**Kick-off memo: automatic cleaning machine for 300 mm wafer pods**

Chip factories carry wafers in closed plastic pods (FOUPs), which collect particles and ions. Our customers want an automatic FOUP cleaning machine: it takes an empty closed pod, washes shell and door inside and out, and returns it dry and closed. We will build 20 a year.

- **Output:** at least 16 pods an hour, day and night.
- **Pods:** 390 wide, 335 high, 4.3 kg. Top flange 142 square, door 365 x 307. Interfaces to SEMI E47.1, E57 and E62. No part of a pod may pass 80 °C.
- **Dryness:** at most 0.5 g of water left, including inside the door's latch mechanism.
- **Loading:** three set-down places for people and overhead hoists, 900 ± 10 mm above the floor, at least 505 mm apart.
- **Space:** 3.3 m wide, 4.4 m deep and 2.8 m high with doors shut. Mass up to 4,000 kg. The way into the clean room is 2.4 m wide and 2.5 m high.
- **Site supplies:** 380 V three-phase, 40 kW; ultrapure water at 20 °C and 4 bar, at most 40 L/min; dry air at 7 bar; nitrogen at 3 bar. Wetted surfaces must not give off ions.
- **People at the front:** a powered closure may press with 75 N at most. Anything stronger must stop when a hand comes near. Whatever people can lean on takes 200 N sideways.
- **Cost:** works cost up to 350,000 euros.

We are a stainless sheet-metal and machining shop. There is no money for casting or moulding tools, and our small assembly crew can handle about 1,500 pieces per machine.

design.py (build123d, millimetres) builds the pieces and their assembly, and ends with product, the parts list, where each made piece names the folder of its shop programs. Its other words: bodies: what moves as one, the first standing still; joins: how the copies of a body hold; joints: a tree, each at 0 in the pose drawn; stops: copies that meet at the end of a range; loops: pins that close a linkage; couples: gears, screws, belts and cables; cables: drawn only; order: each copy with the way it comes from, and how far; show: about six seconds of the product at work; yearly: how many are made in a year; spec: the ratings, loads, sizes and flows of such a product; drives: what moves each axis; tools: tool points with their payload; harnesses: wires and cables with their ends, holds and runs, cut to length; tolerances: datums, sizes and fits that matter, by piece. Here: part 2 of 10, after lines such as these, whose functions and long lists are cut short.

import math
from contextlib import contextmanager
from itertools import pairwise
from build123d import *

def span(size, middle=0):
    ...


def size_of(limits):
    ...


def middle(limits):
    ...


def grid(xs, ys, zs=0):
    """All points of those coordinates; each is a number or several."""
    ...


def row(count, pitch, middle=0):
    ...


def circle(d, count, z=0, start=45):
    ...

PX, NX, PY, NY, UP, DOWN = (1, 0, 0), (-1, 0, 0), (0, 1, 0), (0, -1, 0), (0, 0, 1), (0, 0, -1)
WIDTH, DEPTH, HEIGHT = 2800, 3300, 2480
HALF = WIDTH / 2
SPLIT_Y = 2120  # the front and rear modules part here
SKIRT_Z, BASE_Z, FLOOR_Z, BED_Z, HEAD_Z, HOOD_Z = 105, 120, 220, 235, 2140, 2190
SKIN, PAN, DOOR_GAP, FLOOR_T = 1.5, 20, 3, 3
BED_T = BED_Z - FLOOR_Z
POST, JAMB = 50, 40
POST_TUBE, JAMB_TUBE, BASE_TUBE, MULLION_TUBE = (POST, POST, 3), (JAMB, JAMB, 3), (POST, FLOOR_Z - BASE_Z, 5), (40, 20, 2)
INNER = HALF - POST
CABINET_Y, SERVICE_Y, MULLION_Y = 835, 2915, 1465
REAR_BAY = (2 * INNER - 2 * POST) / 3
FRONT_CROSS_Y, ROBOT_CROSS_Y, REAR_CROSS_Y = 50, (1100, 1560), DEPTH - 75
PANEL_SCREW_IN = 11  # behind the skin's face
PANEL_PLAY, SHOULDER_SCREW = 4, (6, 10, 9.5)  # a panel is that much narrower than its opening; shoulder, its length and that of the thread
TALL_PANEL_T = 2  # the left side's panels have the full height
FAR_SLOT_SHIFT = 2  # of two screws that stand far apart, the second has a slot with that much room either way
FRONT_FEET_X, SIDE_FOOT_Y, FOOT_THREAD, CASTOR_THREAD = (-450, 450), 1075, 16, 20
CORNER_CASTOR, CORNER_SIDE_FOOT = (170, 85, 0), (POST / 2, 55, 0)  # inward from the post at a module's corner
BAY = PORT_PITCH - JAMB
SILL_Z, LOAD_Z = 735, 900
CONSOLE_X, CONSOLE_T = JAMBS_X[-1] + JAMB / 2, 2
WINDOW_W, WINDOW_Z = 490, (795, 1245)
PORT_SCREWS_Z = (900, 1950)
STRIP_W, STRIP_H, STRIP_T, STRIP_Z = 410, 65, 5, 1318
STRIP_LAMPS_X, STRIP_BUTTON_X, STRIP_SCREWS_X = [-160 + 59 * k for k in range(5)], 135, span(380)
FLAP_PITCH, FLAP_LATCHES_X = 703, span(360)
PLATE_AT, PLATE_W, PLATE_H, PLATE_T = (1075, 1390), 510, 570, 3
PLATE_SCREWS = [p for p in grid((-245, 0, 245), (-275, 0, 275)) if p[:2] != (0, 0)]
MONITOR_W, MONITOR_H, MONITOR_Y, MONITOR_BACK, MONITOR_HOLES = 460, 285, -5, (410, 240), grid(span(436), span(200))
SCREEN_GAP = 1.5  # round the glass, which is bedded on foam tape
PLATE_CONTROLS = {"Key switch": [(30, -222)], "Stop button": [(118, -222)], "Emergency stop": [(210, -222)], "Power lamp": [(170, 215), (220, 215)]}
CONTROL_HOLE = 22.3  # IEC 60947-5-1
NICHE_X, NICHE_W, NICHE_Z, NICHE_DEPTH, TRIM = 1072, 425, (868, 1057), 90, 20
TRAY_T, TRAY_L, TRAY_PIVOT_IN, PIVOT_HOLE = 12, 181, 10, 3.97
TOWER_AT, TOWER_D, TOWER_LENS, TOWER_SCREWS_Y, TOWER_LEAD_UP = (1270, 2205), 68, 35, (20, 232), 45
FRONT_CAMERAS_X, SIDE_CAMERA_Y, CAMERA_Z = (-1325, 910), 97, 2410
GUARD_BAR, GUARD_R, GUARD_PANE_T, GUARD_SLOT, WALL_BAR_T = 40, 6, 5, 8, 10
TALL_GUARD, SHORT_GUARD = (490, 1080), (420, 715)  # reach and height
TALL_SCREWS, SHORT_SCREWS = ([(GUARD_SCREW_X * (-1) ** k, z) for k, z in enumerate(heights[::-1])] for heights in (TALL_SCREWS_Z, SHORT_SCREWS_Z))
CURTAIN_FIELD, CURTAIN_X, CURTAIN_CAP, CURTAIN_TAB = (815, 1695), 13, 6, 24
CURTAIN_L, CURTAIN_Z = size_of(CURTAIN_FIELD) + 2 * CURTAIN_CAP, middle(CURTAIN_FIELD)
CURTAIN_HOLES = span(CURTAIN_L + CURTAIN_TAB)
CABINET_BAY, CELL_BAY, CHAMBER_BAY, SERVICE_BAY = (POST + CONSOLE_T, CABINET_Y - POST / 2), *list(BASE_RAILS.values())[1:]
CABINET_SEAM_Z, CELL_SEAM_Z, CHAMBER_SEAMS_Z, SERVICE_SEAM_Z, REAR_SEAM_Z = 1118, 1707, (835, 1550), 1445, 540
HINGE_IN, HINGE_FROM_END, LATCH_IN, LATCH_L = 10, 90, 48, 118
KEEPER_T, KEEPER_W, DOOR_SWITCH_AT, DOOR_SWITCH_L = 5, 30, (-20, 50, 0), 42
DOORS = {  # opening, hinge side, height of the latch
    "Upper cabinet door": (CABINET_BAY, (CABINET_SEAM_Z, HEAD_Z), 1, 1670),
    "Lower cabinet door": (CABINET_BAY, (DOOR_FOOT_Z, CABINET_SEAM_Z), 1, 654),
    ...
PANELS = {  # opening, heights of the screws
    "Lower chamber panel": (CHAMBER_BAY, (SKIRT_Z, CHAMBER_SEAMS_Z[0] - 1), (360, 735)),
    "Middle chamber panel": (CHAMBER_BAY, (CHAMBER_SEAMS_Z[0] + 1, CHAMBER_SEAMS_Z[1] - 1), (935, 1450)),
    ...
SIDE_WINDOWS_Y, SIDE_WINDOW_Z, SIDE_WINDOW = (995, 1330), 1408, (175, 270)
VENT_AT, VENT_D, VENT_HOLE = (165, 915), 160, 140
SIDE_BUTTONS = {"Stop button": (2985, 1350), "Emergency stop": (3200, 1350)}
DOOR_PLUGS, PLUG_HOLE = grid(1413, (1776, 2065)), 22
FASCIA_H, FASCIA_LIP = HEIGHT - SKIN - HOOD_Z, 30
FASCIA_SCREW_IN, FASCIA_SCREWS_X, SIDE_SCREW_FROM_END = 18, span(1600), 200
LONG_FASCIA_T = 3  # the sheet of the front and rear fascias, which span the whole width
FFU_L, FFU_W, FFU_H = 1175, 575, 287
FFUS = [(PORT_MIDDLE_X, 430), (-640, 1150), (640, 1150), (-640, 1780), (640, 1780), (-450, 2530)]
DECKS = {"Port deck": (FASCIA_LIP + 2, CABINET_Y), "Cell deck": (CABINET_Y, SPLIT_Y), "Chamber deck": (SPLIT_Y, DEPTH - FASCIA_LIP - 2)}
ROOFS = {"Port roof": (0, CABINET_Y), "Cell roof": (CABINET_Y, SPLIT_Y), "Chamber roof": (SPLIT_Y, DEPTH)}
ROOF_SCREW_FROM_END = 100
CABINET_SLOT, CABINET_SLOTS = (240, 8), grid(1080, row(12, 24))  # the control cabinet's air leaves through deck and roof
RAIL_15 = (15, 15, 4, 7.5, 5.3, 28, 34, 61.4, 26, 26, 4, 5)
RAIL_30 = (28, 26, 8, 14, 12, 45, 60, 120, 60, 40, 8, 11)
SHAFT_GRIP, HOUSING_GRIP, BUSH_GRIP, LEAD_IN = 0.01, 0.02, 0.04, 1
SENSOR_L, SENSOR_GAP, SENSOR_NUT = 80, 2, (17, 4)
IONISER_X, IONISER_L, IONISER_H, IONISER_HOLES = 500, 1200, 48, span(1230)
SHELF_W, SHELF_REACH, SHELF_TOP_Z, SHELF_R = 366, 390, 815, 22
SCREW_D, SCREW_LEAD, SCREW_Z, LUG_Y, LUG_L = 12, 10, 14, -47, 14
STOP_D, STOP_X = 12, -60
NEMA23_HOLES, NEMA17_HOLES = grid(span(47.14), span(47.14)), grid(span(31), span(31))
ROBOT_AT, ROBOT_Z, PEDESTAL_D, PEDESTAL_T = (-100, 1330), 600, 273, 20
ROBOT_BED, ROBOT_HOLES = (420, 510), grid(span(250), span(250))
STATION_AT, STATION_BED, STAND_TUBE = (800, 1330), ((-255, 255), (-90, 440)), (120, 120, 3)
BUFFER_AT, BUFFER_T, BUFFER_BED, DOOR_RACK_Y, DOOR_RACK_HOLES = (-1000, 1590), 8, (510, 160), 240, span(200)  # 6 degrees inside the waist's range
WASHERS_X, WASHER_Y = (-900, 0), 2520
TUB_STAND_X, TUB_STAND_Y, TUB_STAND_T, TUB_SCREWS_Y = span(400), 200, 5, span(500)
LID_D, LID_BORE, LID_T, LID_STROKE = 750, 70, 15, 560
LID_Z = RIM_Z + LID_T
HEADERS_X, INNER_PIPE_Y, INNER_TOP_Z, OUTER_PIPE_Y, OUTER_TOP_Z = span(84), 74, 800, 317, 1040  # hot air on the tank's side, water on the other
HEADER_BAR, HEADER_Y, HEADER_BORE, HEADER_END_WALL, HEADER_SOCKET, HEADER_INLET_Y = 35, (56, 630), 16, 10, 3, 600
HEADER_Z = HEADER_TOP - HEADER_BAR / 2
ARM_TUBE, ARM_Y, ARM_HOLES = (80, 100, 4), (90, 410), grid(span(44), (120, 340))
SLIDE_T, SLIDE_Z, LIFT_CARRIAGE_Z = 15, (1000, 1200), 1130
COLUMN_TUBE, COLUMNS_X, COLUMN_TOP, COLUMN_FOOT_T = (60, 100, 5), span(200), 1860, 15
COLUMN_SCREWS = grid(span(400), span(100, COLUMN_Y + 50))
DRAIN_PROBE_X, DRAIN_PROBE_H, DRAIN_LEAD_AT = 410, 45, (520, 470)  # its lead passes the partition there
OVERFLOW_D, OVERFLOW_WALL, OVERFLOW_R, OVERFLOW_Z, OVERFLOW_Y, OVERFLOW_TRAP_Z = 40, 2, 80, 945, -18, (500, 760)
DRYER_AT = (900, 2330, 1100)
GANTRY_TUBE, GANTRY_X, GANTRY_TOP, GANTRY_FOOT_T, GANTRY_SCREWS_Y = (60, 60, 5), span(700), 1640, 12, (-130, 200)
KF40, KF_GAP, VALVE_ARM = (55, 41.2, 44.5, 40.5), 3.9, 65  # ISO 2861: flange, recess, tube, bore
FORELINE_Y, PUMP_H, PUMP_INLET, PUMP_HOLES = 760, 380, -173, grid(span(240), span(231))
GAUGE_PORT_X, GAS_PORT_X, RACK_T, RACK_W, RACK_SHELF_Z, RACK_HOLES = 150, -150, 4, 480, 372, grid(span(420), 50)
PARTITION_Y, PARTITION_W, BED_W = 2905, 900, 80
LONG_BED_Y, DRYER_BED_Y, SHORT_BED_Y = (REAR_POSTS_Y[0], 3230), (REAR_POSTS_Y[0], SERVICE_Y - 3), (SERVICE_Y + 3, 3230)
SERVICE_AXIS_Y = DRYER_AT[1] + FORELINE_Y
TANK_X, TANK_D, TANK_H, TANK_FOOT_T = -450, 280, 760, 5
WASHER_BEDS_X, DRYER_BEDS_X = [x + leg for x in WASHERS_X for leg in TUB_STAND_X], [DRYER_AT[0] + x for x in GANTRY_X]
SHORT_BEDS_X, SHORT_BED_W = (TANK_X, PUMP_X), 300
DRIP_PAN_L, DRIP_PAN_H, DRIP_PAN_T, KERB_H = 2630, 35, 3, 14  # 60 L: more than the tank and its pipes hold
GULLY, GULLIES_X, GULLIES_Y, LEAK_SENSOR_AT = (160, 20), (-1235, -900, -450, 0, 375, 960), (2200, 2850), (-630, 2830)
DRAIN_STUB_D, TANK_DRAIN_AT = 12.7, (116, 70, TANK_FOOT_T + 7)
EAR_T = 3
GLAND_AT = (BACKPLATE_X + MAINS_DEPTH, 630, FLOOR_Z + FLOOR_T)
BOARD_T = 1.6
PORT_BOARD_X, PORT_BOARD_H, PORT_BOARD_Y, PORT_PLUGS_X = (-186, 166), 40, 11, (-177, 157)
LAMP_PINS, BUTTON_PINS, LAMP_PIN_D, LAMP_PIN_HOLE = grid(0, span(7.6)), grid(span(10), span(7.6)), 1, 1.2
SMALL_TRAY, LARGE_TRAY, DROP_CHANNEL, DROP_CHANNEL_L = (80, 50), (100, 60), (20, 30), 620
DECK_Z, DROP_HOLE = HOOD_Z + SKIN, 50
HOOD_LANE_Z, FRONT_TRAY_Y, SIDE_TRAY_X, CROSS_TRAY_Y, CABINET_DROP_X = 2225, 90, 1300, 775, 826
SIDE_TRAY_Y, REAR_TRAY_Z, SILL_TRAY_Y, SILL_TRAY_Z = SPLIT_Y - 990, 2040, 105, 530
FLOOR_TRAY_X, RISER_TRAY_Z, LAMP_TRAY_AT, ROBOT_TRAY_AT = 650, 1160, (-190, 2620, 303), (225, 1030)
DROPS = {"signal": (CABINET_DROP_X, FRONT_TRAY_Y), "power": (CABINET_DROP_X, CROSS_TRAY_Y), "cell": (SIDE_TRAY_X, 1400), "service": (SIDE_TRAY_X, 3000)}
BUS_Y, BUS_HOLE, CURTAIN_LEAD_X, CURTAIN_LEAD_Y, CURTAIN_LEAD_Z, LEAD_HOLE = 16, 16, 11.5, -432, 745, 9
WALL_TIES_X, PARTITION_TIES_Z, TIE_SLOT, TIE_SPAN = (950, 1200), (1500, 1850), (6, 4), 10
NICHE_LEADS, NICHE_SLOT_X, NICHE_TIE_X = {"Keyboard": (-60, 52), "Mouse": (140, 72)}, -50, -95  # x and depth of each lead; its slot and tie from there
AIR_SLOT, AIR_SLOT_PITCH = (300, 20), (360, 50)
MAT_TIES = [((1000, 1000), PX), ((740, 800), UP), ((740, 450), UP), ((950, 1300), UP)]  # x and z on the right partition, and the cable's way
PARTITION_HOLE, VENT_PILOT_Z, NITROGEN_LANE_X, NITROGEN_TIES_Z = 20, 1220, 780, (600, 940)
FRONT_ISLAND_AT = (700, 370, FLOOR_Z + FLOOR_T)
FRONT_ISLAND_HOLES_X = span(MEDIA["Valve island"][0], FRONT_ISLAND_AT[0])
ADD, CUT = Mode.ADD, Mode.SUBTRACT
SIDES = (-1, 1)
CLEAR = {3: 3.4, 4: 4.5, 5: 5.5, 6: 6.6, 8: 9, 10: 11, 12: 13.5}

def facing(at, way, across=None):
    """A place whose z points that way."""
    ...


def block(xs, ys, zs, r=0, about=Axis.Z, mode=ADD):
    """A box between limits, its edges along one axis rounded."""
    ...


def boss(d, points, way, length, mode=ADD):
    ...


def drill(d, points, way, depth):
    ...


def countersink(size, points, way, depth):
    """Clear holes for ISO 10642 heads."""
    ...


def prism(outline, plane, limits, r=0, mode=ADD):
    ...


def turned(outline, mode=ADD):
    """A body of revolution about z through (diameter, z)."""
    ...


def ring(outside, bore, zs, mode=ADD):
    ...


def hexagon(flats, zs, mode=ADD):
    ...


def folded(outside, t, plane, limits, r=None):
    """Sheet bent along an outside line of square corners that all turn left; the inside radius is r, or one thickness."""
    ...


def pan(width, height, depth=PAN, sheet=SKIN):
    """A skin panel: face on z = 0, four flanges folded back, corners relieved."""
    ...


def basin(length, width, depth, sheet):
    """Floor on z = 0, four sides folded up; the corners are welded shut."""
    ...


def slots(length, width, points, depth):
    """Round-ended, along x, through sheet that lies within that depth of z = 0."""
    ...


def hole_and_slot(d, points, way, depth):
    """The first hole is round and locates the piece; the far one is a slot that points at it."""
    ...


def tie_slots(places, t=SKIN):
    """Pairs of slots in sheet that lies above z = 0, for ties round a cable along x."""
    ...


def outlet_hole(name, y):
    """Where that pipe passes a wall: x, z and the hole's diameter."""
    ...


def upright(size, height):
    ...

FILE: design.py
def make_cabinet_post():
    return upright(JAMB_TUBE, HEAD_Z - FLOOR_Z)


def make_mullion():
    return upright(MULLION_TUBE, HEAD_Z - FLOOR_Z)


def make_foot_plate():
    with BuildPart() as plate:
        block(span(POST), span(POST), (0, BASE_Z - SKIRT_Z), 4.5)
        drill(FOOT_THREAD, (0, 0, 0), UP, BASE_Z - SKIRT_Z)
    return plate.part


def make_castor_plate():
    with BuildPart() as plate:
        block(span(130), span(130), (SKIRT_Z - BASE_Z, 0), 8)
        drill(CASTOR_THREAD, (0, 0, 0), DOWN, BASE_Z - SKIRT_Z)
    return plate.part


def make_levelling_foot():
    with BuildPart() as foot:
        turned([(0, 0), (90, 0), (90, 6), (80, 12), (30, 22), (FOOT_THREAD, 26), (FOOT_THREAD, 145), (0, 145)])
        hexagon(24, (32, 45))
    return foot.part


def make_corner_plate():
    """A gusset under a module's corner, for its foot and its castor; turned over, it serves the other hand."""
    half, t = POST / 2, BASE_Z - SKIRT_Z
    with BuildPart() as plate:
        prism([(-half, -half), (half, -half), (half, 0), (230, 0), (230, 145), (110, 145), (0, 85), (0, half), (-half, half)], Plane.XY, span(t), 4.5)
        drill(FOOT_THREAD, [(x, y, t / 2) for x, y, _ in ((0, 0, 0), CORNER_SIDE_FOOT)], DOWN, t)
        drill(CASTOR_THREAD, (*CORNER_CASTOR[:2], t / 2), DOWN, t)
    return plate.part


def make_castor():
    axle = (-22, -68)
    with BuildPart() as castor:
        turned([(0, 14), (20, 14), (20, 0), (92, 0), (92, -5), (68, -5), (68, -22), (0, -22)])
        prism([(-32, -20), (30, -20), (-12, -78), (-36, -78)], Plane.XZ, span(54), 6)
        block((-60, 40), span(46), (-90, -28), mode=CUT)
        boss(12, (axle[0], -31, axle[1]), PY, 62)
        boss(65, (axle[0], -21.5, axle[1]), PY, 43)
    return castor.part


FLOOR_X = span(2 * INNER - 31)
FLOORS = {"Port floor": (66, CABINET_Y - 21), "Cell floor": (CABINET_Y + 21, SPLIT_Y), "Chamber floor": (SPLIT_Y, DEPTH - POST - 2)}


def floor(name, beds=(), air_rows=0, air_y=0, kerb=0):
    """Cut out round the beds; in the dry zones the clean air leaves by its slots."""
    with BuildPart() as sheet:
        if kerb:
            basin(size_of(FLOOR_X), size_of(FLOORS[name]), kerb, FLOOR_T)
        else:
            block(FLOOR_X, span(size_of(FLOORS[name])), (0, FLOOR_T))
        for xs, ys in beds:
            block((xs[0] - 0.5, xs[1] + 0.5), span(size_of(ys) + 1, middle(ys) - middle(FLOORS[name])), (0, FLOOR_T), mode=CUT)
        if air_rows:
            with BuildSketch():
                with Locations(*grid(row(5, AIR_SLOT_PITCH[0], -350), row(air_rows, AIR_SLOT_PITCH[1], air_y - middle(FLOORS[name])))):
                    Rectangle(*AIR_SLOT)
            extrude(amount=FLOOR_T, mode=CUT)
    return sheet.part


def make_port_floor():
    with BuildPart() as sheet:
        add(floor("Port floor", air_rows=10, air_y=450))
        drill(40.3, (GLAND_AT[0], GLAND_AT[1] - middle(FLOORS["Port floor"]), 0), UP, FLOOR_T)
        drill(5, grid(FRONT_ISLAND_HOLES_X, FRONT_ISLAND_AT[1] - middle(FLOORS["Port floor"])), UP, FLOOR_T)
    return sheet.part


def make_cell_floor():
    beds = (span(ROBOT_BED[0], ROBOT_AT[0]), [STATION_AT[0] + x for x in STATION_BED[1]], span(BUFFER_BED[1], BUFFER_AT[0]))
    return floor("Cell floor", [(xs, span(ROBOT_BED[1], ROBOT_AT[1])) for xs in beds], air_rows=8, air_y=1830)


def make_chamber_floor():
    """With a kerb all round. Each bed is set against one edge of its cut-out and seal-welded; a leak runs between the beds to the slots, and through them into the drip pan."""
    beds, (front, rear) = ((BED_W, WASHER_BEDS_X, LONG_BED_Y), (BED_W, DRYER_BEDS_X, DRYER_BED_Y), (SHORT_BED_W, SHORT_BEDS_X, SHORT_BED_Y)), FLOORS["Chamber floor"]
    with BuildPart() as sheet:
        add(floor("Chamber floor", [(span(width, x + 0.5), ys) for width, xs, ys in beds for x in xs], kerb=KERB_H))
        slots(*GULLY, grid(GULLIES_X, [y - middle((front, rear)) for y in GULLIES_Y]), FLOOR_T)
        with Locations((0, -middle((front, rear)))):
            block(span(LARGE_TRAY[0] + 2, FLOOR_TRAY_X), (front, front + 3 * FLOOR_T), (0, KERB_H), mode=CUT)
            drill(36, (*LEAK_SENSOR_AT, 0), UP, FLOOR_T)
    return sheet.part


def make_drip_pan():
    """Plug-welded to the cross beams through the holes in its sides."""
    with BuildPart() as tray:
        basin(DRIP_PAN_L, size_of(CHAMBER_BAY), DRIP_PAN_H, DRIP_PAN_T)
        drill(8, grid(row(7, 400), -size_of(CHAMBER_BAY) / 2, DRIP_PAN_H - 12), PY, size_of(CHAMBER_BAY))
        drill(DRAIN_STUB_D, (GULLIES_X[0], 0, 0), UP, DRIP_PAN_T)
    return tray.part


def bed_bar(limits, *holes):
    with BuildPart() as bar:
        block(span(BED_W), span(size_of(limits)), (0, BED_T))
        for thread, ys in holes:
            drill(thread, grid(0, [y - middle(limits) for y in ys]), UP, BED_T)
    return bar.part


def make_washer_bed():
    return bed_bar(LONG_BED_Y, (8, [WASHER_Y + y for y in TUB_SCREWS_Y]), (10, [WASHER_Y + p[1] for p in COLUMN_SCREWS[:2]]))


def make_dryer_bed():
    return bed_bar(DRYER_BED_Y, (10, [DRYER_AT[1] + y for y in GANTRY_SCREWS_Y]))


def make_short_bed():
    with BuildPart() as plate:
        block(span(SHORT_BED_W), span(size_of(SHORT_BED_Y)), (0, BED_T))
        drill(8, [(x, SERVICE_AXIS_Y + y - middle(SHORT_BED_Y), 0) for x, y, _ in PUMP_HOLES], UP, BED_T)
    return plate.part


def make_robot_bed():
    with BuildPart() as bed:
        block(span(ROBOT_BED[0]), span(ROBOT_BED[1]), (0, BED_T))
        drill(80, (0, 0, 0), UP, BED_T)
    return bed.part


CABINET_WALL_AT = (CONSOLE_X, CABINET_Y + 15, FLOOR_Z + FLOOR_T)


def make_cabinet_wall():
    with BuildPart() as wall:
        folded([(INNER - CONSOLE_X, 0), (0, 0), (0, PAN + 2 - CABINET_WALL_AT[1])], SKIN, Plane.XY, (0, HEAD_Z - CABINET_WALL_AT[2]))
        with Locations(-Vector(CABINET_WALL_AT)):
            block(span(10, CONSOLE_X), (590, 790), (285, 365), 15, Axis.X, CUT)  # cable ways to the floor tray and the sill tray
            block(span(10, CONSOLE_X), span(90, SILL_TRAY_Y + 10), span(50, SILL_TRAY_Z + 30), 15, Axis.X, CUT)
            tie_slots([facing((x, CABINET_WALL_AT[1], VENT_AT[1]), NY, PX) for x in WALL_TIES_X])
    return wall.part


def partition(middle_x, outlet=None):
    with BuildPart() as sheet:
        folded([(-14, 0), (SKIN, 0), (SKIN, HEAD_Z - BED_Z), (-14, HEAD_Z - BED_Z)], SKIN, Plane.YZ, span(PARTITION_W))
        if outlet:
            x, z, d = outlet_hole(outlet, PARTITION_Y)
            drill(d, (x - middle_x, 0, z - BED_Z), PY, SKIN)
            if z - d < BED_Z:
                block(span(d, x - middle_x), (-14, SKIN), (0, z - BED_Z), mode=CUT)
            drill(OVERFLOW_D + 4, (TANK_X - middle_x, 0, OVERFLOW_Z - BED_Z), PY, SKIN)
            drill(16, [(rail_x + across, 0, LIFT_CARRIAGE_Z + along - BED_Z) for rail_x in COLUMNS_X for along, across, _ in carriage_holes(RAIL_30)], PY, SKIN)  # a key reaches the carriages' screws
            with Locations(*grid(HEADERS_X, 0, HEADER_Z - BED_Z)):
                block(span(HEADER_BAR + 4), (0, SKIN), span(HEADER_BAR + 4), 2, Axis.Y, CUT)
            block(span(ARM_TUBE[0] + 10), (0, SKIN), (LID_Z - 10 - BED_Z, SLIDE_Z[1] + LID_STROKE + 40 - BED_Z), 5, Axis.Y, CUT)
        else:
            drill(KF40[0] + 5, grid((0, GAUGE_PORT_X), 0, DRYER_AT[2] - BED_Z), PY, SKIN)
            block(span(120, FLOOR_TRAY_X - middle_x), (0, SKIN), (10, 80), 15, Axis.Y, CUT)  # cable way into the service bay
            tie_slots([facing((SIDE_TRAY_X - middle_x, 0, z - BED_Z), PY, UP) for z in PARTITION_TIES_Z])
            tie_slots([facing((x - middle_x, 0, z - BED_Z), PY, along) for (x, z), along in MAT_TIES])
            tie_slots([facing((NITROGEN_LANE_X - middle_x, 0, z - BED_Z), PY, UP) for z in NITROGEN_TIES_Z])
            leads = [(GAS_PORT_X, DRYER_AT[2]), (GAS_PORT_X, VENT_PILOT_Z), (DRAIN_LEAD_AT[0] - middle_x, DRAIN_LEAD_AT[1])]
            drill(PARTITION_HOLE, [(x, 0, z - BED_Z) for x, z in leads], PY, SKIN)
    return sheet.part


def make_left_partition():
    return partition(WASHERS_X[0], "Exhaust pipe")


def make_middle_partition():
    return partition(WASHERS_X[1], "Drain pipe")


def make_right_partition():
    return partition(DRYER_AT[0])


# ---------------------------------------------------------------- panels and doors

def fixed_panel(along, up, screws, sheet=SKIN):
    """Screwed from inside to the post at -x; the other flange slides on shoulder screws, and so takes up the scatter of the welded posts."""
    with BuildPart() as blank:
        pan(size_of(along) - PANEL_PLAY, size_of(up), sheet=sheet)
    with BuildPart() as panel:
        with Locations((-PANEL_PLAY / 2, 0)):
            add(blank.part)
        for d, way in ((CLEAR[5], NX), (SHOULDER_SCREW[0] + 0.3, PX)):
            hole_and_slot(d, grid(0, [z - middle(up) for z in screws], -PANEL_SCREW_IN), way, size_of(along) / 2)
    return panel.part


def make_lower_chamber_panel():
    return fixed_panel(*PANELS["Lower chamber panel"])


def make_middle_chamber_panel():
    return fixed_panel(*PANELS["Middle chamber panel"])


def make_upper_chamber_panel():
    return fixed_panel(*PANELS["Upper chamber panel"])


def make_upper_service_panel():
    return fixed_panel(*PANELS["Upper service panel"])


def make_left_port_panel():
    return fixed_panel(*PANELS["Left port panel"], TALL_PANEL_T)


def make_left_cell_panel():
    return fixed_panel(*PANELS["Left cell panel"], TALL_PANEL_T)


def make_left_chamber_panel():
    return fixed_panel(*PANELS["Left chamber panel"], TALL_PANEL_T)


def make_left_service_panel():
    return fixed_panel(*PANELS["Left service panel"], TALL_PANEL_T)


UTILITY_PANEL = (span(REAR_BAY), (SKIRT_Z, REAR_SEAM_Z), (360,))
REAR_BAYS_X = (REAR_BAY / 2 - INNER, 0, INNER - REAR_BAY / 2)
SUPPLY_UNIONS = {"water": (290, 300, 0), "air": (165, 300, 0), "nitrogen": (-560, 490, 0), "pump exhaust": (-740, 490, 0)}  # as seen from behind
PORT_RECESS = 3
UNION_HOLE, UNION_IN, UNION_THREAD, UNION_PITCH, UNION_THREAD_L = 22.3, 30, 22, 1, 12


def outlet_panel(bay_x, outlet):
    x, z, d = outlet_hole(outlet, DEPTH + 12)
    with BuildPart() as panel:
        add(fixed_panel(*UTILITY_PANEL))
        drill(d, (bay_x - x, z - middle(UTILITY_PANEL[1]), 0), DOWN, SKIN)
    return panel.part


def make_exhaust_panel():
    return outlet_panel(REAR_BAYS_X[0], "Exhaust pipe")


def union_holes(bay_x):
    drill(UNION_HOLE, [(x + bay_x, z - middle(UTILITY_PANEL[1]), 0) for x, z, _ in SUPPLY_UNIONS.values() if abs(x + bay_x) < REAR_BAY / 2], DOWN, SKIN)


def make_supply_panel():
    with BuildPart() as panel:
        add(outlet_panel(REAR_BAYS_X[1], "Drain pipe"))
        union_holes(REAR_BAYS_X[1])
    return panel.part


def make_pump_panel():
    with BuildPart() as panel:
        add(fixed_panel(*UTILITY_PANEL))
        with BuildSketch():
            with Locations((0, 50)), GridLocations(120, 25, 5, 6):
                SlotOverall(100, 8)
        extrude(amount=-SKIN, mode=CUT)
        union_holes(REAR_BAYS_X[2])
    return panel.part


PORT_PANEL_Z = (SILL_Z, HEAD_Z - 3)


def make_port_panel():
    level = middle(PORT_PANEL_Z)
    with BuildPart() as panel:
        add(fixed_panel(span(BAY), PORT_PANEL_Z, PORT_SCREWS_Z))
        block(span(WINDOW_W), [z - level for z in WINDOW_Z], (-SKIN, 0), 6, mode=CUT)
        block(span(SHELF_W), (SILL_Z - level, WINDOW_Z[0] - level), (-PAN, 0), mode=CUT)
        block(span(STRIP_W - 60), span(STRIP_H - 20, STRIP_Z - level), (-SKIN, 0), 5, mode=CUT)
        drill(CLEAR[4], grid(STRIP_SCREWS_X, STRIP_Z - level), DOWN, SKIN)
        block(span(BAY), span(BUS_HOLE + 4, STRIP_Z - level), (-2 * PAN, BUS_HOLE / 2 - BUS_Y), 5, Axis.X, CUT)  # the flanges clear the boards' cables
    return panel.part


def make_lamp_strip():
    with BuildPart() as strip:
        block(span(STRIP_W), span(STRIP_H), (0, STRIP_T), 4)
        drill(16, grid(STRIP_LAMPS_X, 0), UP, STRIP_T)
        drill(22, (STRIP_BUTTON_X, 0, 0), UP, STRIP_T)
        drill(4, grid(STRIP_SCREWS_X, 0), UP, STRIP_T)
    return strip.part


LAMP_BACK = STRIP_T + PORT_BOARD_Y


def make_port_lamp():
    with BuildPart() as lamp:
        turned([(0, -LAMP_BACK), (14, -LAMP_BACK), (14, -10), (16, -10), (16, 0), (20, 0), (20, 4), (0, 4)])
        fillet(lamp.edges().sort_by(Axis.Z)[-1], 3)
        boss(LAMP_PIN_D, LAMP_PINS, DOWN, LAMP_BACK + 3)
    return lamp.part


def make_access_button():
    with BuildPart() as button:
        turned([(0, -LAMP_BACK), (18, -LAMP_BACK), (18, -10), (22, -10), (22, 0), (34, 0), (32, 4), (26, 4), (26, 7), (0, 7)])
        boss(LAMP_PIN_D, BUTTON_PINS, DOWN, LAMP_BACK + 3)
    return button.part


def make_port_board():
    with BuildPart() as board:
        block(PORT_BOARD_X, span(PORT_BOARD_H), (0, BOARD_T))
        with Locations(*grid(STRIP_LAMPS_X, 0)):
            drill(LAMP_PIN_HOLE, LAMP_PINS, UP, BOARD_T)
        with Locations((STRIP_BUTTON_X, 0)):
            drill(LAMP_PIN_HOLE, BUTTON_PINS, UP, BOARD_T)
    return board.part


def on_door(name, y, z):
    """A place on the wall, from the middle of that door."""
    return (y - middle(DOORS[name][0]), z - middle(DOORS[name][1]), 0)


def latch_cutout(x, y):
    block(span(22.4, x), (y - LATCH_L + 24.8, y + 15.2), (-SKIN, 0), 3, mode=CUT)


def door(name):
    along, up, hinge_side, latch_z = DOORS[name]
    width = size_of(along) - 2 * DOOR_GAP
    with BuildPart() as leaf:
        pan(width, size_of(up) - 2 * DOOR_GAP)
        latch_cutout(-hinge_side * (width / 2 - LATCH_IN), latch_z - middle(up))
    return leaf.part


def make_upper_cabinet_door():
    return door("Upper cabinet door")


def make_cell_door():
    return door("Cell door")


def make_rear_top_door():
    return door("Rear top door")


def make_rear_door():
    return door("Rear door")


def make_lower_cabinet_door():
    with BuildPart() as leaf:
        add(door("Lower cabinet door"))
        drill(VENT_HOLE, on_door("Lower cabinet door", *VENT_AT), DOWN, SKIN)
    return leaf.part


def make_window_door():
    with BuildPart() as leaf:
        add(door("Window door"))
        with BuildSketch():
            with Locations(*[on_door("Window door", y, SIDE_WINDOW_Z) for y in SIDE_WINDOWS_Y]):
                RectangleRounded(*SIDE_WINDOW, 5)
        extrude(amount=-SKIN, mode=CUT)
    return leaf.part


def make_front_top_door():
    with BuildPart() as leaf:
        add(door("Front top door"))
        drill(PLUG_HOLE, [on_door("Front top door", *p[:2]) for p in DOOR_PLUGS], DOWN, SKIN)
    return leaf.part


def make_service_door():
    with BuildPart() as leaf:
        add(door("Service door"))
        drill(CONTROL_HOLE, [on_door("Service door", *p) for p in SIDE_BUTTONS.values()], DOWN, SKIN)
    return leaf.part


FLAP_W, FLAP_Z = FLAP_PITCH - 2 * DOOR_GAP, (SKIRT_Z, SILL_Z - POST - DOOR_GAP)
STAYS_X, STAY_D, STAY_HOLE, STAY_IN, STAY_DOWN = span(560), 2, 5, 11, 22


def make_front_flap():
    with BuildPart() as flap:
        pan(FLAP_W, size_of(FLAP_Z))
        for x in FLAP_LATCHES_X:
            latch_cutout(x, size_of(FLAP_Z) / 2 - LATCH_IN)
        drill(STAY_HOLE, grid(STAYS_X, size_of(FLAP_Z) / 2, -STAY_IN), NY, SKIN)
    return flap.part


def make_side_window():
    with BuildPart() as pane:
        block(span(SIDE_WINDOW[0] + 30), span(SIDE_WINDOW[1] + 30), (-5, -SKIN), 8)
        block(span(SIDE_WINDOW[0] - 1), span(SIDE_WINDOW[1] - 1), (-SKIN, 0), 5)
    return pane.part


def make_cabinet_vent():
    with BuildPart() as vent:
        neck = VENT_HOLE - 0.4
        turned([(0, -45), (neck - 4, -45), (neck + 1.4, -SKIN), (neck, -SKIN), (neck, 0), (VENT_D, 0), (VENT_D, 6), (VENT_D - 8, 10), (VENT_D - 24, 10), (VENT_D - 30, -14), (0, -14)])
        for d, count in ((50, 12), (80, 18), (110, 24)):
            drill(9, circle(d, count, -14), DOWN, 31)
    return vent.part


def make_probe_plug():
    with BuildPart() as plug:
        neck = PLUG_HOLE - 0.2
        turned([(0, 0), (18, 0), (18, -7), (neck - 1, -7), (neck + 1.2, -SKIN), (neck, -SKIN), (neck, 0), (30, 0), (30, 3), (24, 6), (0, 6)])
    return plug.part


def hinge_arm(reach):
    """The pin lies along z; x runs along the shut door, y into the machine."""
    with BuildPart() as arm:
        boss(6, (0, 0, -14), UP, 28)
        boss(8, (0, 0, -4), UP, 8)
        block((0, 24), span(8), span(8))
        block((16, 24), (0, reach), span(8))
    return arm.part


def make_hinge_arm():
    with BuildPart() as arm:
        add(hinge_arm(26))
        block((-HINGE_IN, 24), (18, 26), span(8))
        block((-HINGE_IN - DOOR_GAP, -HINGE_IN), (17, 35), span(50))
    return arm.part


def make_flap_hinge_arm():
    reach = FRONT_CROSS_Y - POST / 2 - HINGE_IN
    with BuildPart() as arm:
        add(hinge_arm(reach))
        block((16, 50), (reach - 4, reach), span(24))
    return arm.part


def make_hinge_block(swing):
    side = 2 * (HINGE_IN - SKIN)
    with BuildPart() as leaf:
        block(span(side), span(side), span(28), 2)
        drill(6.1, (0, 0, -14), UP, 28)
        for angle in (0, swing - 90):
            with Locations(Rot(0, 0, angle)):
                block((-4, side), (-4, side), span(8.1), mode=CUT)
    return leaf.part


def make_latch_housing():
    with BuildPart() as housing:
        block(span(28), (20 - LATCH_L, 20), (0, 4), 13.5)
        block(span(22), (25 - LATCH_L, 15), (-18, 0), 3)
        prism([(-11.7, -SKIN), (-11, -6), (11, -6), (11.7, -SKIN)], Plane.XZ, (25, 65))
        boss(18, (0, -82, 4), UP, 6)
        block(span(1.5), span(9, -82), (6, 10), mode=CUT)
        drill(10.1, (0, 0, 4), DOWN, 22)
        block((-2, 9.5), (-2, 9.5), (-18, -13.8), mode=CUT)
    return housing.part


def make_latch_handle():
    with BuildPart() as handle:
        block(span(19), (-69, 12), (4.05, 10), 9)
        boss(10, (0, 0, 5), DOWN, 5 + PAN + KEEPER_T)
        block((0, 9), span(4), (-18, -14))
        boss(14, (0, 0, -18.05), DOWN, 3)
        block(span(7), span(7), (-PAN - KEEPER_T - 3, -PAN))
    return handle.part


def make_latch_cam():
    with BuildPart() as cam:
        block((-9, 38), span(18), (-3, 0), 8)
        block(span(7), span(7), (-3, 0), mode=CUT)
    return cam.part


def make_keeper():
    with BuildPart() as keeper:
        block((-KEEPER_W, 0), (-20, DOOR_SWITCH_AT[1] + 15), (0, KEEPER_T))
        drill(12, DOOR_SWITCH_AT, UP, KEEPER_T)
    return keeper.part


def make_flap_keeper():
    """One strip under the sill for the cams, the switches and the stays of the three flaps."""
    with BuildPart() as keeper:
        block(span(2 * FLAP_PITCH + size_of(STAYS_X) + 20), (-KEEPER_W, 0), (0, KEEPER_T))
        drill(12, grid(row(3, FLAP_PITCH, FLAP_LATCHES_X[1] - DOOR_SWITCH_AT[1]), DOOR_SWITCH_AT[0]), UP, KEEPER_T)
        drill(STAY_HOLE, grid([x for stay in STAYS_X for x in row(3, FLAP_PITCH, stay)], -STAY_DOWN), UP, KEEPER_T)
    return keeper.part


def make_mullion_keeper():
    """One strip for the cams and the switches of the four doors that shut on the mullion; y is the height."""
    seats = [Location((0, z, 0), (0, 0, 90 + 90 * side)) for along, _, side, z in DOORS.values() if MULLION_Y in along]
    room = Compound([seat * make_keeper() for seat in seats]).bounding_box()
    with BuildPart() as strip:
        block((room.min.X, room.max.X), (room.min.Y, room.max.Y), (0, KEEPER_T))
        with Locations(*seats):
            drill(12, DOOR_SWITCH_AT, UP, KEEPER_T)
    return strip.part


def make_door_switch():
    face = KEEPER_T + PAN - SKIN - 2
    with BuildPart() as switch:
        turned([(0, -DOOR_SWITCH_L), (10, -DOOR_SWITCH_L), (10, -27), (12, -27), (12, 18), (10.5, 18), (10.5, face), (0, face)])
        hexagon(SENSOR_NUT[0], (-SENSOR_NUT[1], 0))  # its lock nut
    return switch.part


# ---------------------------------------------------------------- console

CONSOLE_Z = (SKIRT_Z, HEAD_Z - 2)
NICHE_H = size_of(NICHE_Z)


def make_console_panel():
    with BuildPart() as panel:
        folded([(HALF - CONSOLE_X, 0), (0, 0), (0, -PAN)], CONSOLE_T, Plane.XZ, (-size_of(CONSOLE_Z), 0))
        x, y = PLATE_AT[0] - CONSOLE_X, PLATE_AT[1] - SKIRT_Z
        block(span(PLATE_W - 34, x), span(PLATE_H - 34, y), (-CONSOLE_T, 0), 5, mode=CUT)
        drill(4, [(x + p[0], y + p[1], 0) for p in PLATE_SCREWS], DOWN, CONSOLE_T)
        block(span(NICHE_W, NICHE_X - CONSOLE_X), [z - SKIRT_Z for z in NICHE_Z], (-CONSOLE_T, 0), mode=CUT)
        block((0, CONSOLE_T), span(BUS_HOLE + 4, STRIP_Z - SKIRT_Z), (-2 * PAN, BUS_HOLE / 2 - BUS_Y), 5, Axis.X, CUT)
    return panel.part


def make_console_plate():
    with BuildPart() as plate:
        block(span(PLATE_W), span(PLATE_H), (0, PLATE_T), 10)
        block(span(MONITOR_BACK[0] + 2), span(MONITOR_BACK[1] + 2, MONITOR_Y), (0, PLATE_T), 3, mode=CUT)
        drill(CLEAR[4], PLATE_SCREWS + [(x, y + MONITOR_Y, 0) for x, y, _ in MONITOR_HOLES], UP, PLATE_T)
        drill(CONTROL_HOLE, [(*p, 0) for places in PLATE_CONTROLS.values() for p in places], UP, PLATE_T)
    return plate.part


SCREEN = (span(MONITOR_W - 34), (26 - MONITOR_H / 2, MONITOR_H / 2 - 18))


def make_monitor():
    with BuildPart() as monitor:
        block(span(MONITOR_W), span(MONITOR_H), (0, 12), 4)
        block(span(MONITOR_BACK[0]), span(MONITOR_BACK[1]), (-35, 0), 6)
        block(*[span(size_of(side) + 2 * SCREEN_GAP, middle(side)) for side in SCREEN], (10, 12), mode=CUT)
        drill(4, MONITOR_HOLES, UP, 8)
    return monitor.part


def make_monitor_screen():
    with BuildPart() as screen:
        block(*SCREEN, (10, 11.5))
    return screen.part


def control_barrel():
    turned([(0, -42), (20, -42), (20, -16), (22, -16), (22, 0), (29, 0), (29, 5), (0, 5)])


def make_mushroom_button():
    with BuildPart() as button:
        control_barrel()
        turned([(0, 5), (24, 5), (24, 16), (38, 18), (38, 29), (0, 29)])
        fillet(button.edges().sort_by(Axis.Z)[-1], 7)
    return button.part


def make_stop_collar():
    with BuildPart() as collar:
        turned([(CONTROL_HOLE, 0), (44, 0), (48, 16), (44, 16), (41, 2), (CONTROL_HOLE, 2)])
    return collar.part

def make_key_switch():
    with BuildPart() as switch:
        control_barrel()
        boss(22, (0, 0, 5), UP, 9)
        block(span(2), span(8), (14, 20))
        block(span(2), span(22), (19, 40), 7, Axis.X)
        drill(5, (-1, 0, 34), PX, 2)
    return switch.part


def make_power_lamp():
    with BuildPart() as lamp:
        control_barrel()
        boss(25, (0, 0, 5), UP, 6)
        fillet(lamp.edges().sort_by(Axis.Z)[-1], 4)
    return lamp.part


def make_keyboard_niche():
    with BuildPart() as niche:
        pan(NICHE_W + 2 * SKIN, NICHE_H + 2 * SKIN, NICHE_DEPTH - CONSOLE_T)
        drill(4.2, (-NICHE_W / 2 - SKIN, (TRAY_T - NICHE_H) / 2, TRAY_PIVOT_IN - NICHE_DEPTH), PX, NICHE_W + 2 * SKIN)
        for x, y in NICHE_LEADS.values():
            block(span(50, -x - NICHE_SLOT_X), span(10, NICHE_H / 2), span(12, y - NICHE_DEPTH), 5, Axis.Y, CUT)
            tie_slots([facing((-x - NICHE_TIE_X, NICHE_H / 2, y - NICHE_DEPTH), PY, PX)])
    return niche.part


def make_niche_trim():
    with BuildPart() as trim:
        block(span(NICHE_W + 2 * TRIM), (-NICHE_H / 2 - 8, NICHE_H / 2 + TRIM), (0, 4), 8)
        block(span(NICHE_W), span(NICHE_H), (0, 4), mode=CUT)
    return trim.part


def make_keyboard_tray():
    with BuildPart() as tray:
        block(span(NICHE_W - 1), (-TRAY_L, 0), span(TRAY_T))
        boss(TRAY_T, (0.5 - NICHE_W / 2, 0, 0), PX, NICHE_W - 1)
        block(span(NICHE_W - 13), (6 - TRAY_L, -24), (-2, TRAY_T / 2), 7, mode=CUT)
        for side in SIDES:
            drill(PIVOT_HOLE, (side * NICHE_W / 2, 0, 0), (-side, 0, 0), 14)
    return tray.part


def make_tray_pivot():
    with BuildPart() as pin:
        boss(4, (0, 0, 0), UP, 16)
    return pin.part


def make_keyboard():
    with BuildPart() as keyboard:
        block(span(285), span(140), (0, 14), 6)
        with Locations((0, 0, 15)), GridLocations(19, 21, 14, 6):
            Box(16, 17, 2)
    return keyboard.part


def make_mouse():
    with BuildPart() as mouse:
        for z, half_width, half_length, y in ((0, 31, 54, 0), (16, 33, 56, 0), (32, 26, 42, -5), (41, 10, 16, -10)):
            with BuildSketch(Plane.XY.offset(z)), Locations((0, y)):
                Ellipse(half_width, half_length)
        loft()
    return mouse.part


def make_tray_catch():
    with BuildPart() as catch:
        block(span(30), (0, 14), (-10, 0), 2)
    return catch.part


# ---------------------------------------------------------------- guards

def guard_profile(length):
    """An extruded bar with a pane slot toward +y and a screw port."""
    with BuildPart() as bar:
        with BuildSketch():
            RectangleRounded(GUARD_BAR, GUARD_BAR, GUARD_R)
            with Locations((0, GUARD_BAR / 2)):
                Rectangle(GUARD_PANE_T + 0.3, 2 * GUARD_SLOT, mode=CUT)
            with GridLocations(23, 1, 2, 1):
                RectangleRounded(11, 33, 3, mode=CUT)
            Circle(2.5, mode=CUT)
        extrude(amount=length)
    return bar.part


def guard_rail(size):
    with BuildPart() as rail:
        add(guard_profile(size[0] - GUARD_BAR - WALL_BAR_T))
        drill(6, (0, 0, 0), UP, 20)
    return rail.part


def make_tall_guard_rail():
    """The light curtain's lead runs inside the lower one, on either hand."""
    with BuildPart() as rail:
        add(guard_rail(TALL_GUARD))
        drill(LEAD_HOLE, grid(span(2 * CURTAIN_LEAD_X), GUARD_BAR / 2, -CURTAIN_LEAD_Y - WALL_BAR_T), NY, 10)
    return rail.part


def make_short_guard_rail():
    return guard_rail(SHORT_GUARD)


def make_tall_guard_stile():
    with BuildPart() as stile:
        add(guard_profile(TALL_GUARD[1] - 2 * GUARD_BAR))
        drill(4, grid(span(2 * CURTAIN_X), GUARD_BAR / 2, [CURTAIN_Z + z - SILL_Z - GUARD_BAR for z in CURTAIN_HOLES]), NY, 8)
    return stile.part


def make_short_guard_stile():
    return guard_profile(SHORT_GUARD[1] - 2 * GUARD_BAR)


def make_guard_corner():
    with BuildPart() as corner:
        Box(GUARD_BAR, GUARD_BAR, GUARD_BAR)
        fillet(corner.edges().filter_by(Axis.X).group_by(Axis.Y)[0].sort_by(Axis.Z)[-1], 28)
        fillet([e for e in corner.edges() if abs(e.center().X) > 19 and e.center().Y < 19 and e.center().Z > -19], GUARD_R)
    return corner.part


def wall_bar(size, screws):
    with BuildPart() as bar:
        block(span(GUARD_BAR), (-WALL_BAR_T, 0), (0, size[1]))
        countersink(6, grid(0, 0, (GUARD_BAR / 2, size[1] - GUARD_BAR / 2)), NY, WALL_BAR_T)
        drill(CLEAR[5], [(x, 0, z) for x, z in screws], NY, WALL_BAR_T)
    return bar.part


def make_tall_wall_bar():
    with BuildPart() as bar:
        add(wall_bar(TALL_GUARD, TALL_SCREWS))
        drill(LEAD_HOLE, grid(span(2 * CURTAIN_LEAD_X), 0, CURTAIN_LEAD_Z - SILL_Z), NY, WALL_BAR_T)
    return bar.part


def make_short_wall_bar():
    return wall_bar(SHORT_GUARD, SHORT_SCREWS)


def guard_pane(size):
    edge = GUARD_BAR - GUARD_SLOT
    with BuildPart() as pane:
        block(span(GUARD_PANE_T), (edge + 0.3 - size[0], -WALL_BAR_T), (edge, size[1] - edge - 0.5))
        chamfer(pane.edges().filter_by(Axis.X).group_by(Axis.Y)[0], 2 * GUARD_SLOT)
    return pane.part


def make_tall_guard_pane():
    return guard_pane(TALL_GUARD)


def make_short_guard_pane():
    return guard_pane(SHORT_GUARD)


def make_pane_gasket(size):
    with BuildPart() as gasket:
        for edge, mode in ((GUARD_BAR, ADD), (GUARD_BAR + 14, CUT)):
            block((GUARD_PANE_T / 2, GUARD_PANE_T / 2 + 2), (edge - size[0], -WALL_BAR_T), (edge, size[1] - edge), mode=mode)
    return gasket.part


def make_light_curtain():
    """Its field reaches down to the shelves' tops, so that no hand comes to a stage's slot unseen."""
    with BuildPart() as bar:
        block((-8, 16), (0, 30), span(CURTAIN_L), 3)
        block((-8, 8), (0, 3), span(CURTAIN_L + 2 * CURTAIN_TAB))
        block((15, 16), (9, 21), span(size_of(CURTAIN_FIELD)), mode=CUT)
        hole_and_slot(CLEAR[4], grid(0, 0, CURTAIN_HOLES), PY, 3)
    return bar.part


# ---------------------------------------------------------------- hood

def fascia(length, t, feet, roof_screws=(), cut_back=0):
    """A channel whose face is z = 0, standing on y = 0."""
    with BuildPart() as sheet:
        folded([(FASCIA_H, -FASCIA_LIP), (FASCIA_H, 0), (0, 0), (0, -FASCIA_LIP)], t, Plane.YZ, span(length))
        for ys in ((0, 2 * LONG_FASCIA_T), (FASCIA_H - 2 * LONG_FASCIA_T, FASCIA_H)):
            for side in SIDES if cut_back else ():
                block((side * length / 2, side * (length / 2 - cut_back)), ys, (-FASCIA_LIP, 0), mode=CUT)
        hole_and_slot(CLEAR[5], grid(feet, 0, -FASCIA_SCREW_IN), PY, t)
        if roof_screws:
            drill(4, grid(roof_screws, FASCIA_H, -FASCIA_SCREW_IN), NY, t)
    return sheet.part


def roof_screws_y(*names):
    return [y for name in names for y in span(size_of(ROOFS[name]) - 2 * ROOF_SCREW_FROM_END, middle(ROOFS[name]))]


def side_fascia(limits, side, *roofs):
    length = size_of(limits)
    return fascia(length - 2 * LONG_FASCIA_T, CONSOLE_T, span(length - 2 * SIDE_SCREW_FROM_END), [side * (y - middle(limits)) for y in roof_screws_y(*roofs)], FASCIA_LIP)


def make_front_fascia():
    with BuildPart() as sheet:
        add(fascia(WIDTH, LONG_FASCIA_T, FASCIA_SCREWS_X))
        drill(CONTROL_HOLE, grid(FRONT_CAMERAS_X, CAMERA_Z - HOOD_Z), DOWN, LONG_FASCIA_T)
        drill(CLEAR[4], grid(TOWER_AT[0], [TOWER_AT[1] + y - HOOD_Z for y in TOWER_SCREWS_Y]), DOWN, LONG_FASCIA_T)
        drill(14, (TOWER_AT[0], TOWER_AT[1] + TOWER_LEAD_UP - HOOD_Z, 0), DOWN, LONG_FASCIA_T)  # for the tower's lead
    return sheet.part


def make_rear_fascia():
    return fascia(WIDTH, LONG_FASCIA_T, FASCIA_SCREWS_X)


def make_right_fascia():
    with BuildPart() as sheet:
        add(side_fascia((0, SPLIT_Y), 1, "Port roof", "Cell roof"))
        drill(CONTROL_HOLE, (SIDE_CAMERA_Y - SPLIT_Y / 2, CAMERA_Z - HOOD_Z, 0), DOWN, CONSOLE_T)
    return sheet.part


def make_left_fascia():
    return side_fascia((0, SPLIT_Y), -1, "Port roof", "Cell roof")


def make_chamber_fascia():
    return side_fascia((SPLIT_Y, DEPTH), 1, "Chamber roof")


def within(places, limits):
    return [(x, y - middle(limits)) for x, y in places if limits[0] < y < limits[1]]


def deck(name):
    with BuildPart() as sheet:
        with BuildSketch():
            Rectangle(WIDTH - 2 * FASCIA_LIP - 4, size_of(DECKS[name]))
            with Locations(*within(FFUS, DECKS[name])):
                RectangleRounded(FFU_L - 40, FFU_W - 40, 10, mode=CUT)
            with Locations(*within(DROPS.values(), DECKS[name])):
                Circle(DROP_HOLE / 2, mode=CUT)
        extrude(amount=SKIN)
    return sheet.part


def make_port_deck():
    with BuildPart() as sheet:
        add(deck("Port deck"))
        slots(*CABINET_SLOT, CABINET_SLOTS, SKIN)
    return sheet.part


def make_cell_deck():
    return deck("Cell deck")


def make_chamber_deck():
    return deck("Chamber deck")


def roof(name, folded_side):
    half = size_of(ROOFS[name]) / 2
    with BuildPart() as sheet:
        line = [(half, -25), (half, 0), (-half, 0)] if folded_side > 0 else [(half, 0), (-half, 0), (-half, -25)]
        folded(line, SKIN, Plane.YZ, span(WIDTH))
        for side in SIDES:
            block((side * HALF, side * (HALF - FASCIA_LIP - 2)), (folded_side * half, folded_side * (half - 2 * SKIN)), (-25, 0), mode=CUT)
        drill(CLEAR[4], grid(span(WIDTH - 2 * FASCIA_SCREW_IN), span(2 * (half - ROOF_SCREW_FROM_END))), DOWN, SKIN)
        with BuildSketch():
            with Locations(*within(FFUS, ROOFS[name])), GridLocations(1, 32, 1, 10):
                SlotOverall(330, 24)
        extrude(amount=-SKIN, mode=CUT)
    return sheet.part


def make_port_roof():
    with BuildPart() as sheet:
        add(roof("Port roof", 1))
        slots(*CABINET_SLOT, CABINET_SLOTS, SKIN)
    return sheet.part


def make_cell_roof():
    return roof("Cell roof", 1)


def make_chamber_roof():
    return roof("Chamber roof", -1)


def make_ioniser():
    with BuildPart() as bar:
        block(span(IONISER_L), span(30), (-IONISER_H, 0), 6, Axis.X)
        block(span(size_of(IONISER_HOLES) + 16 + 2 * FAR_SLOT_SHIFT), span(18), (-EAR_T, 0), 3)
        hole_and_slot(CLEAR[5], grid(IONISER_HOLES, 0), DOWN, EAR_T)
        boss(18, grid(row(15, 80), 0, -IONISER_H), DOWN, 8)
        drill(10, grid(row(15, 80), 0, -IONISER_H), DOWN, 8)  # the emitter points stand in these cups
    return bar.part


def make_fan_filter_unit():
    with BuildPart() as unit:
        block(span(FFU_L), span(FFU_W), (0, 70))
        block(span(FFU_L - 10), span(FFU_W - 10), (70, FFU_H), 8)
        block(span(FFU_L - 40), span(FFU_W - 40), (0, 4), mode=CUT)
        for d in range(100, 340, 40):
            ring(d, d - 20, (FFU_H - 20, FFU_H), CUT)
    return unit.part


CAMERA_OUT, CAMERA_DROP, CAMERA_STEM = 64, 88, 12


def make_camera():
    with BuildPart() as camera:
        turned([(0, -CAMERA_STEM), (22, -CAMERA_STEM), (22, 0), (56, 0), (56, 14), (24, 34), (0, 34)])
        boss(20, (0, 0, 30), UP, CAMERA_OUT - 30)
        with Locations((0, 0, CAMERA_OUT)):
            Sphere(13, rotation=(0, 0, 90))
        with BuildSketch(Plane.XY.offset(CAMERA_OUT)):
            with BuildLine():
                Polyline((8, -24), (8, -9), (0, -9), (0, -CAMERA_DROP), (31, -CAMERA_DROP), (31, -62))
                TangentArc((31, -62), (8, -24), tangent=(0, 1))
            make_face()
        revolve(axis=Axis((0, 0, CAMERA_OUT), PY))
    return camera.part


def make_camera_dome():
    with BuildPart() as dome:
        with BuildSketch(Plane.XY.offset(CAMERA_OUT)):
            with BuildLine():
                Polyline((0, -CAMERA_DROP - 13), (0, -CAMERA_DROP), (29, -CAMERA_DROP))
                TangentArc((0, -CAMERA_DROP - 13), (29, -CAMERA_DROP), tangent=(1, 0))
            make_face()
        revolve(axis=Axis((0, 0, CAMERA_OUT), PY))
    return dome.part


TOWER_BASE, TOWER_CAP, TOWER_COLOURS = 40, 36, ("White", "Blue", "Green", "Orange", "Red")


def tower_section(ys, back=0):
    boss(TOWER_D, (0, ys[0], TOWER_D / 2 + 4), PY, size_of(ys))
    block(span(TOWER_D - 16), ys, (back, TOWER_D / 2))


def make_signal_tower():
    top = TOWER_BASE + len(TOWER_COLOURS) * TOWER_LENS
    with BuildPart() as tower:
        tower_section((0, TOWER_BASE))
        tower_section((top, top + TOWER_CAP))
        block(span(TOWER_D - 16), (0, top), (0, 3))
        drill(4, grid(0, TOWER_SCREWS_Y), UP, 10)
    return tower.part


def make_tower_lens():
    with BuildPart() as lens:
        tower_section((0, TOWER_LENS), 3)
    return lens.part


def make_supply_union():
    with BuildPart() as union:
        turned([(0, -UNION_IN), (UNION_THREAD, -UNION_IN), (UNION_THREAD, 0), (19, 0), (19, 28), (0, 28)])
        hexagon(27, (0, 7))
        hexagon(22, (13, 28))
        drill(10, (0, 0, -UNION_IN), UP, UNION_IN + 28)
    return union.part


# ---------------------------------------------------------------- guides, motors and cylinders

def rail_section(rail, limits, play=0, mode=ADD):
    w, h = rail[0] / 2 + play, rail[1]
    side = [(w, -play), (w, 0.45 * h), (w - 0.12 * rail[0], 0.58 * h), (w - 0.12 * rail[0], 0.68 * h), (w, 0.8 * h), (w, h + play)]
    prism(side + [(-y, z) for y, z in side[::-1]], Plane.YZ, limits, mode=mode)


def carriage_holes(rail, above=0):
    return grid(span(rail[8]), span(rail[9]), rail[5] + above)


def make_rail(rail, length, holes):  # the holes between those that take screws are capped flush
    with BuildPart() as bar:
        rail_section(rail, span(length))
        with Locations(*grid(holes, 0, rail[1])):
            CounterBoreHole(CLEAR[rail[2]] / 2, rail[3] / 2, rail[4])
    return bar.part


def make_carriage(rail):
    with BuildPart() as carriage:
        block(span(0.68 * rail[7]), span(rail[6]), (4.3, rail[5]))
        block(span(rail[7]), span(rail[6] - 1), (4.3, rail[5] - 1))
        rail_section(rail, span(rail[7]), 0.05, CUT)
        drill(rail[10], carriage_holes(rail), DOWN, rail[11])
    return carriage.part


def make_proximity_sensor():
    """Its face is on z = 0."""
    seat = SENSOR_GAP - RAIL_15[5]
    with BuildPart() as sensor:
        turned([(0, -SENSOR_L), (6, -SENSOR_L), (10.5, 5 - SENSOR_L), (12, 5 - SENSOR_L), (12, -3), (10.5, -3), (10.5, 0), (0, 0)])
        hexagon(SENSOR_NUT[0], (seat, seat + SENSOR_NUT[1]))  # its lock nut
    return sensor.part


def make_end_stop(length):
    with BuildPart() as stop:
        turned([(0, -8), (6, -8), (6, 0), (STOP_D, 0), (STOP_D, length), (0, length)])
    return stop.part


def make_stepper(length):  # NEMA 23
    with BuildPart() as motor:
        block(span(56.4), span(56.4), (-length, 0), 3.5)
        drill(10, [(x, y, -5) for x, y, _ in NEMA23_HOLES], DOWN, length)
        boss(38.1, (0, 0, 0), UP, 1.6)
        drill(5, NEMA23_HOLES, DOWN, 5)
        drill(8.1, (0, 0, 1.6), DOWN, 42)
        block(span(16), (28, 35), (4 - length, 16 - length))
    return motor.part


def make_motor_screw(to_bearing):
    seat, end = 8 + SHAFT_GRIP, to_bearing + 5
    with BuildPart() as screw:
        turned([(0, -40), (8, -40), (8, 1.65), (SCREW_D, 1.65), (SCREW_D, to_bearing - 3), (seat, to_bearing - 3), (seat, end - LEAD_IN), (seat - LEAD_IN, end), (0, end)])
    return screw.part
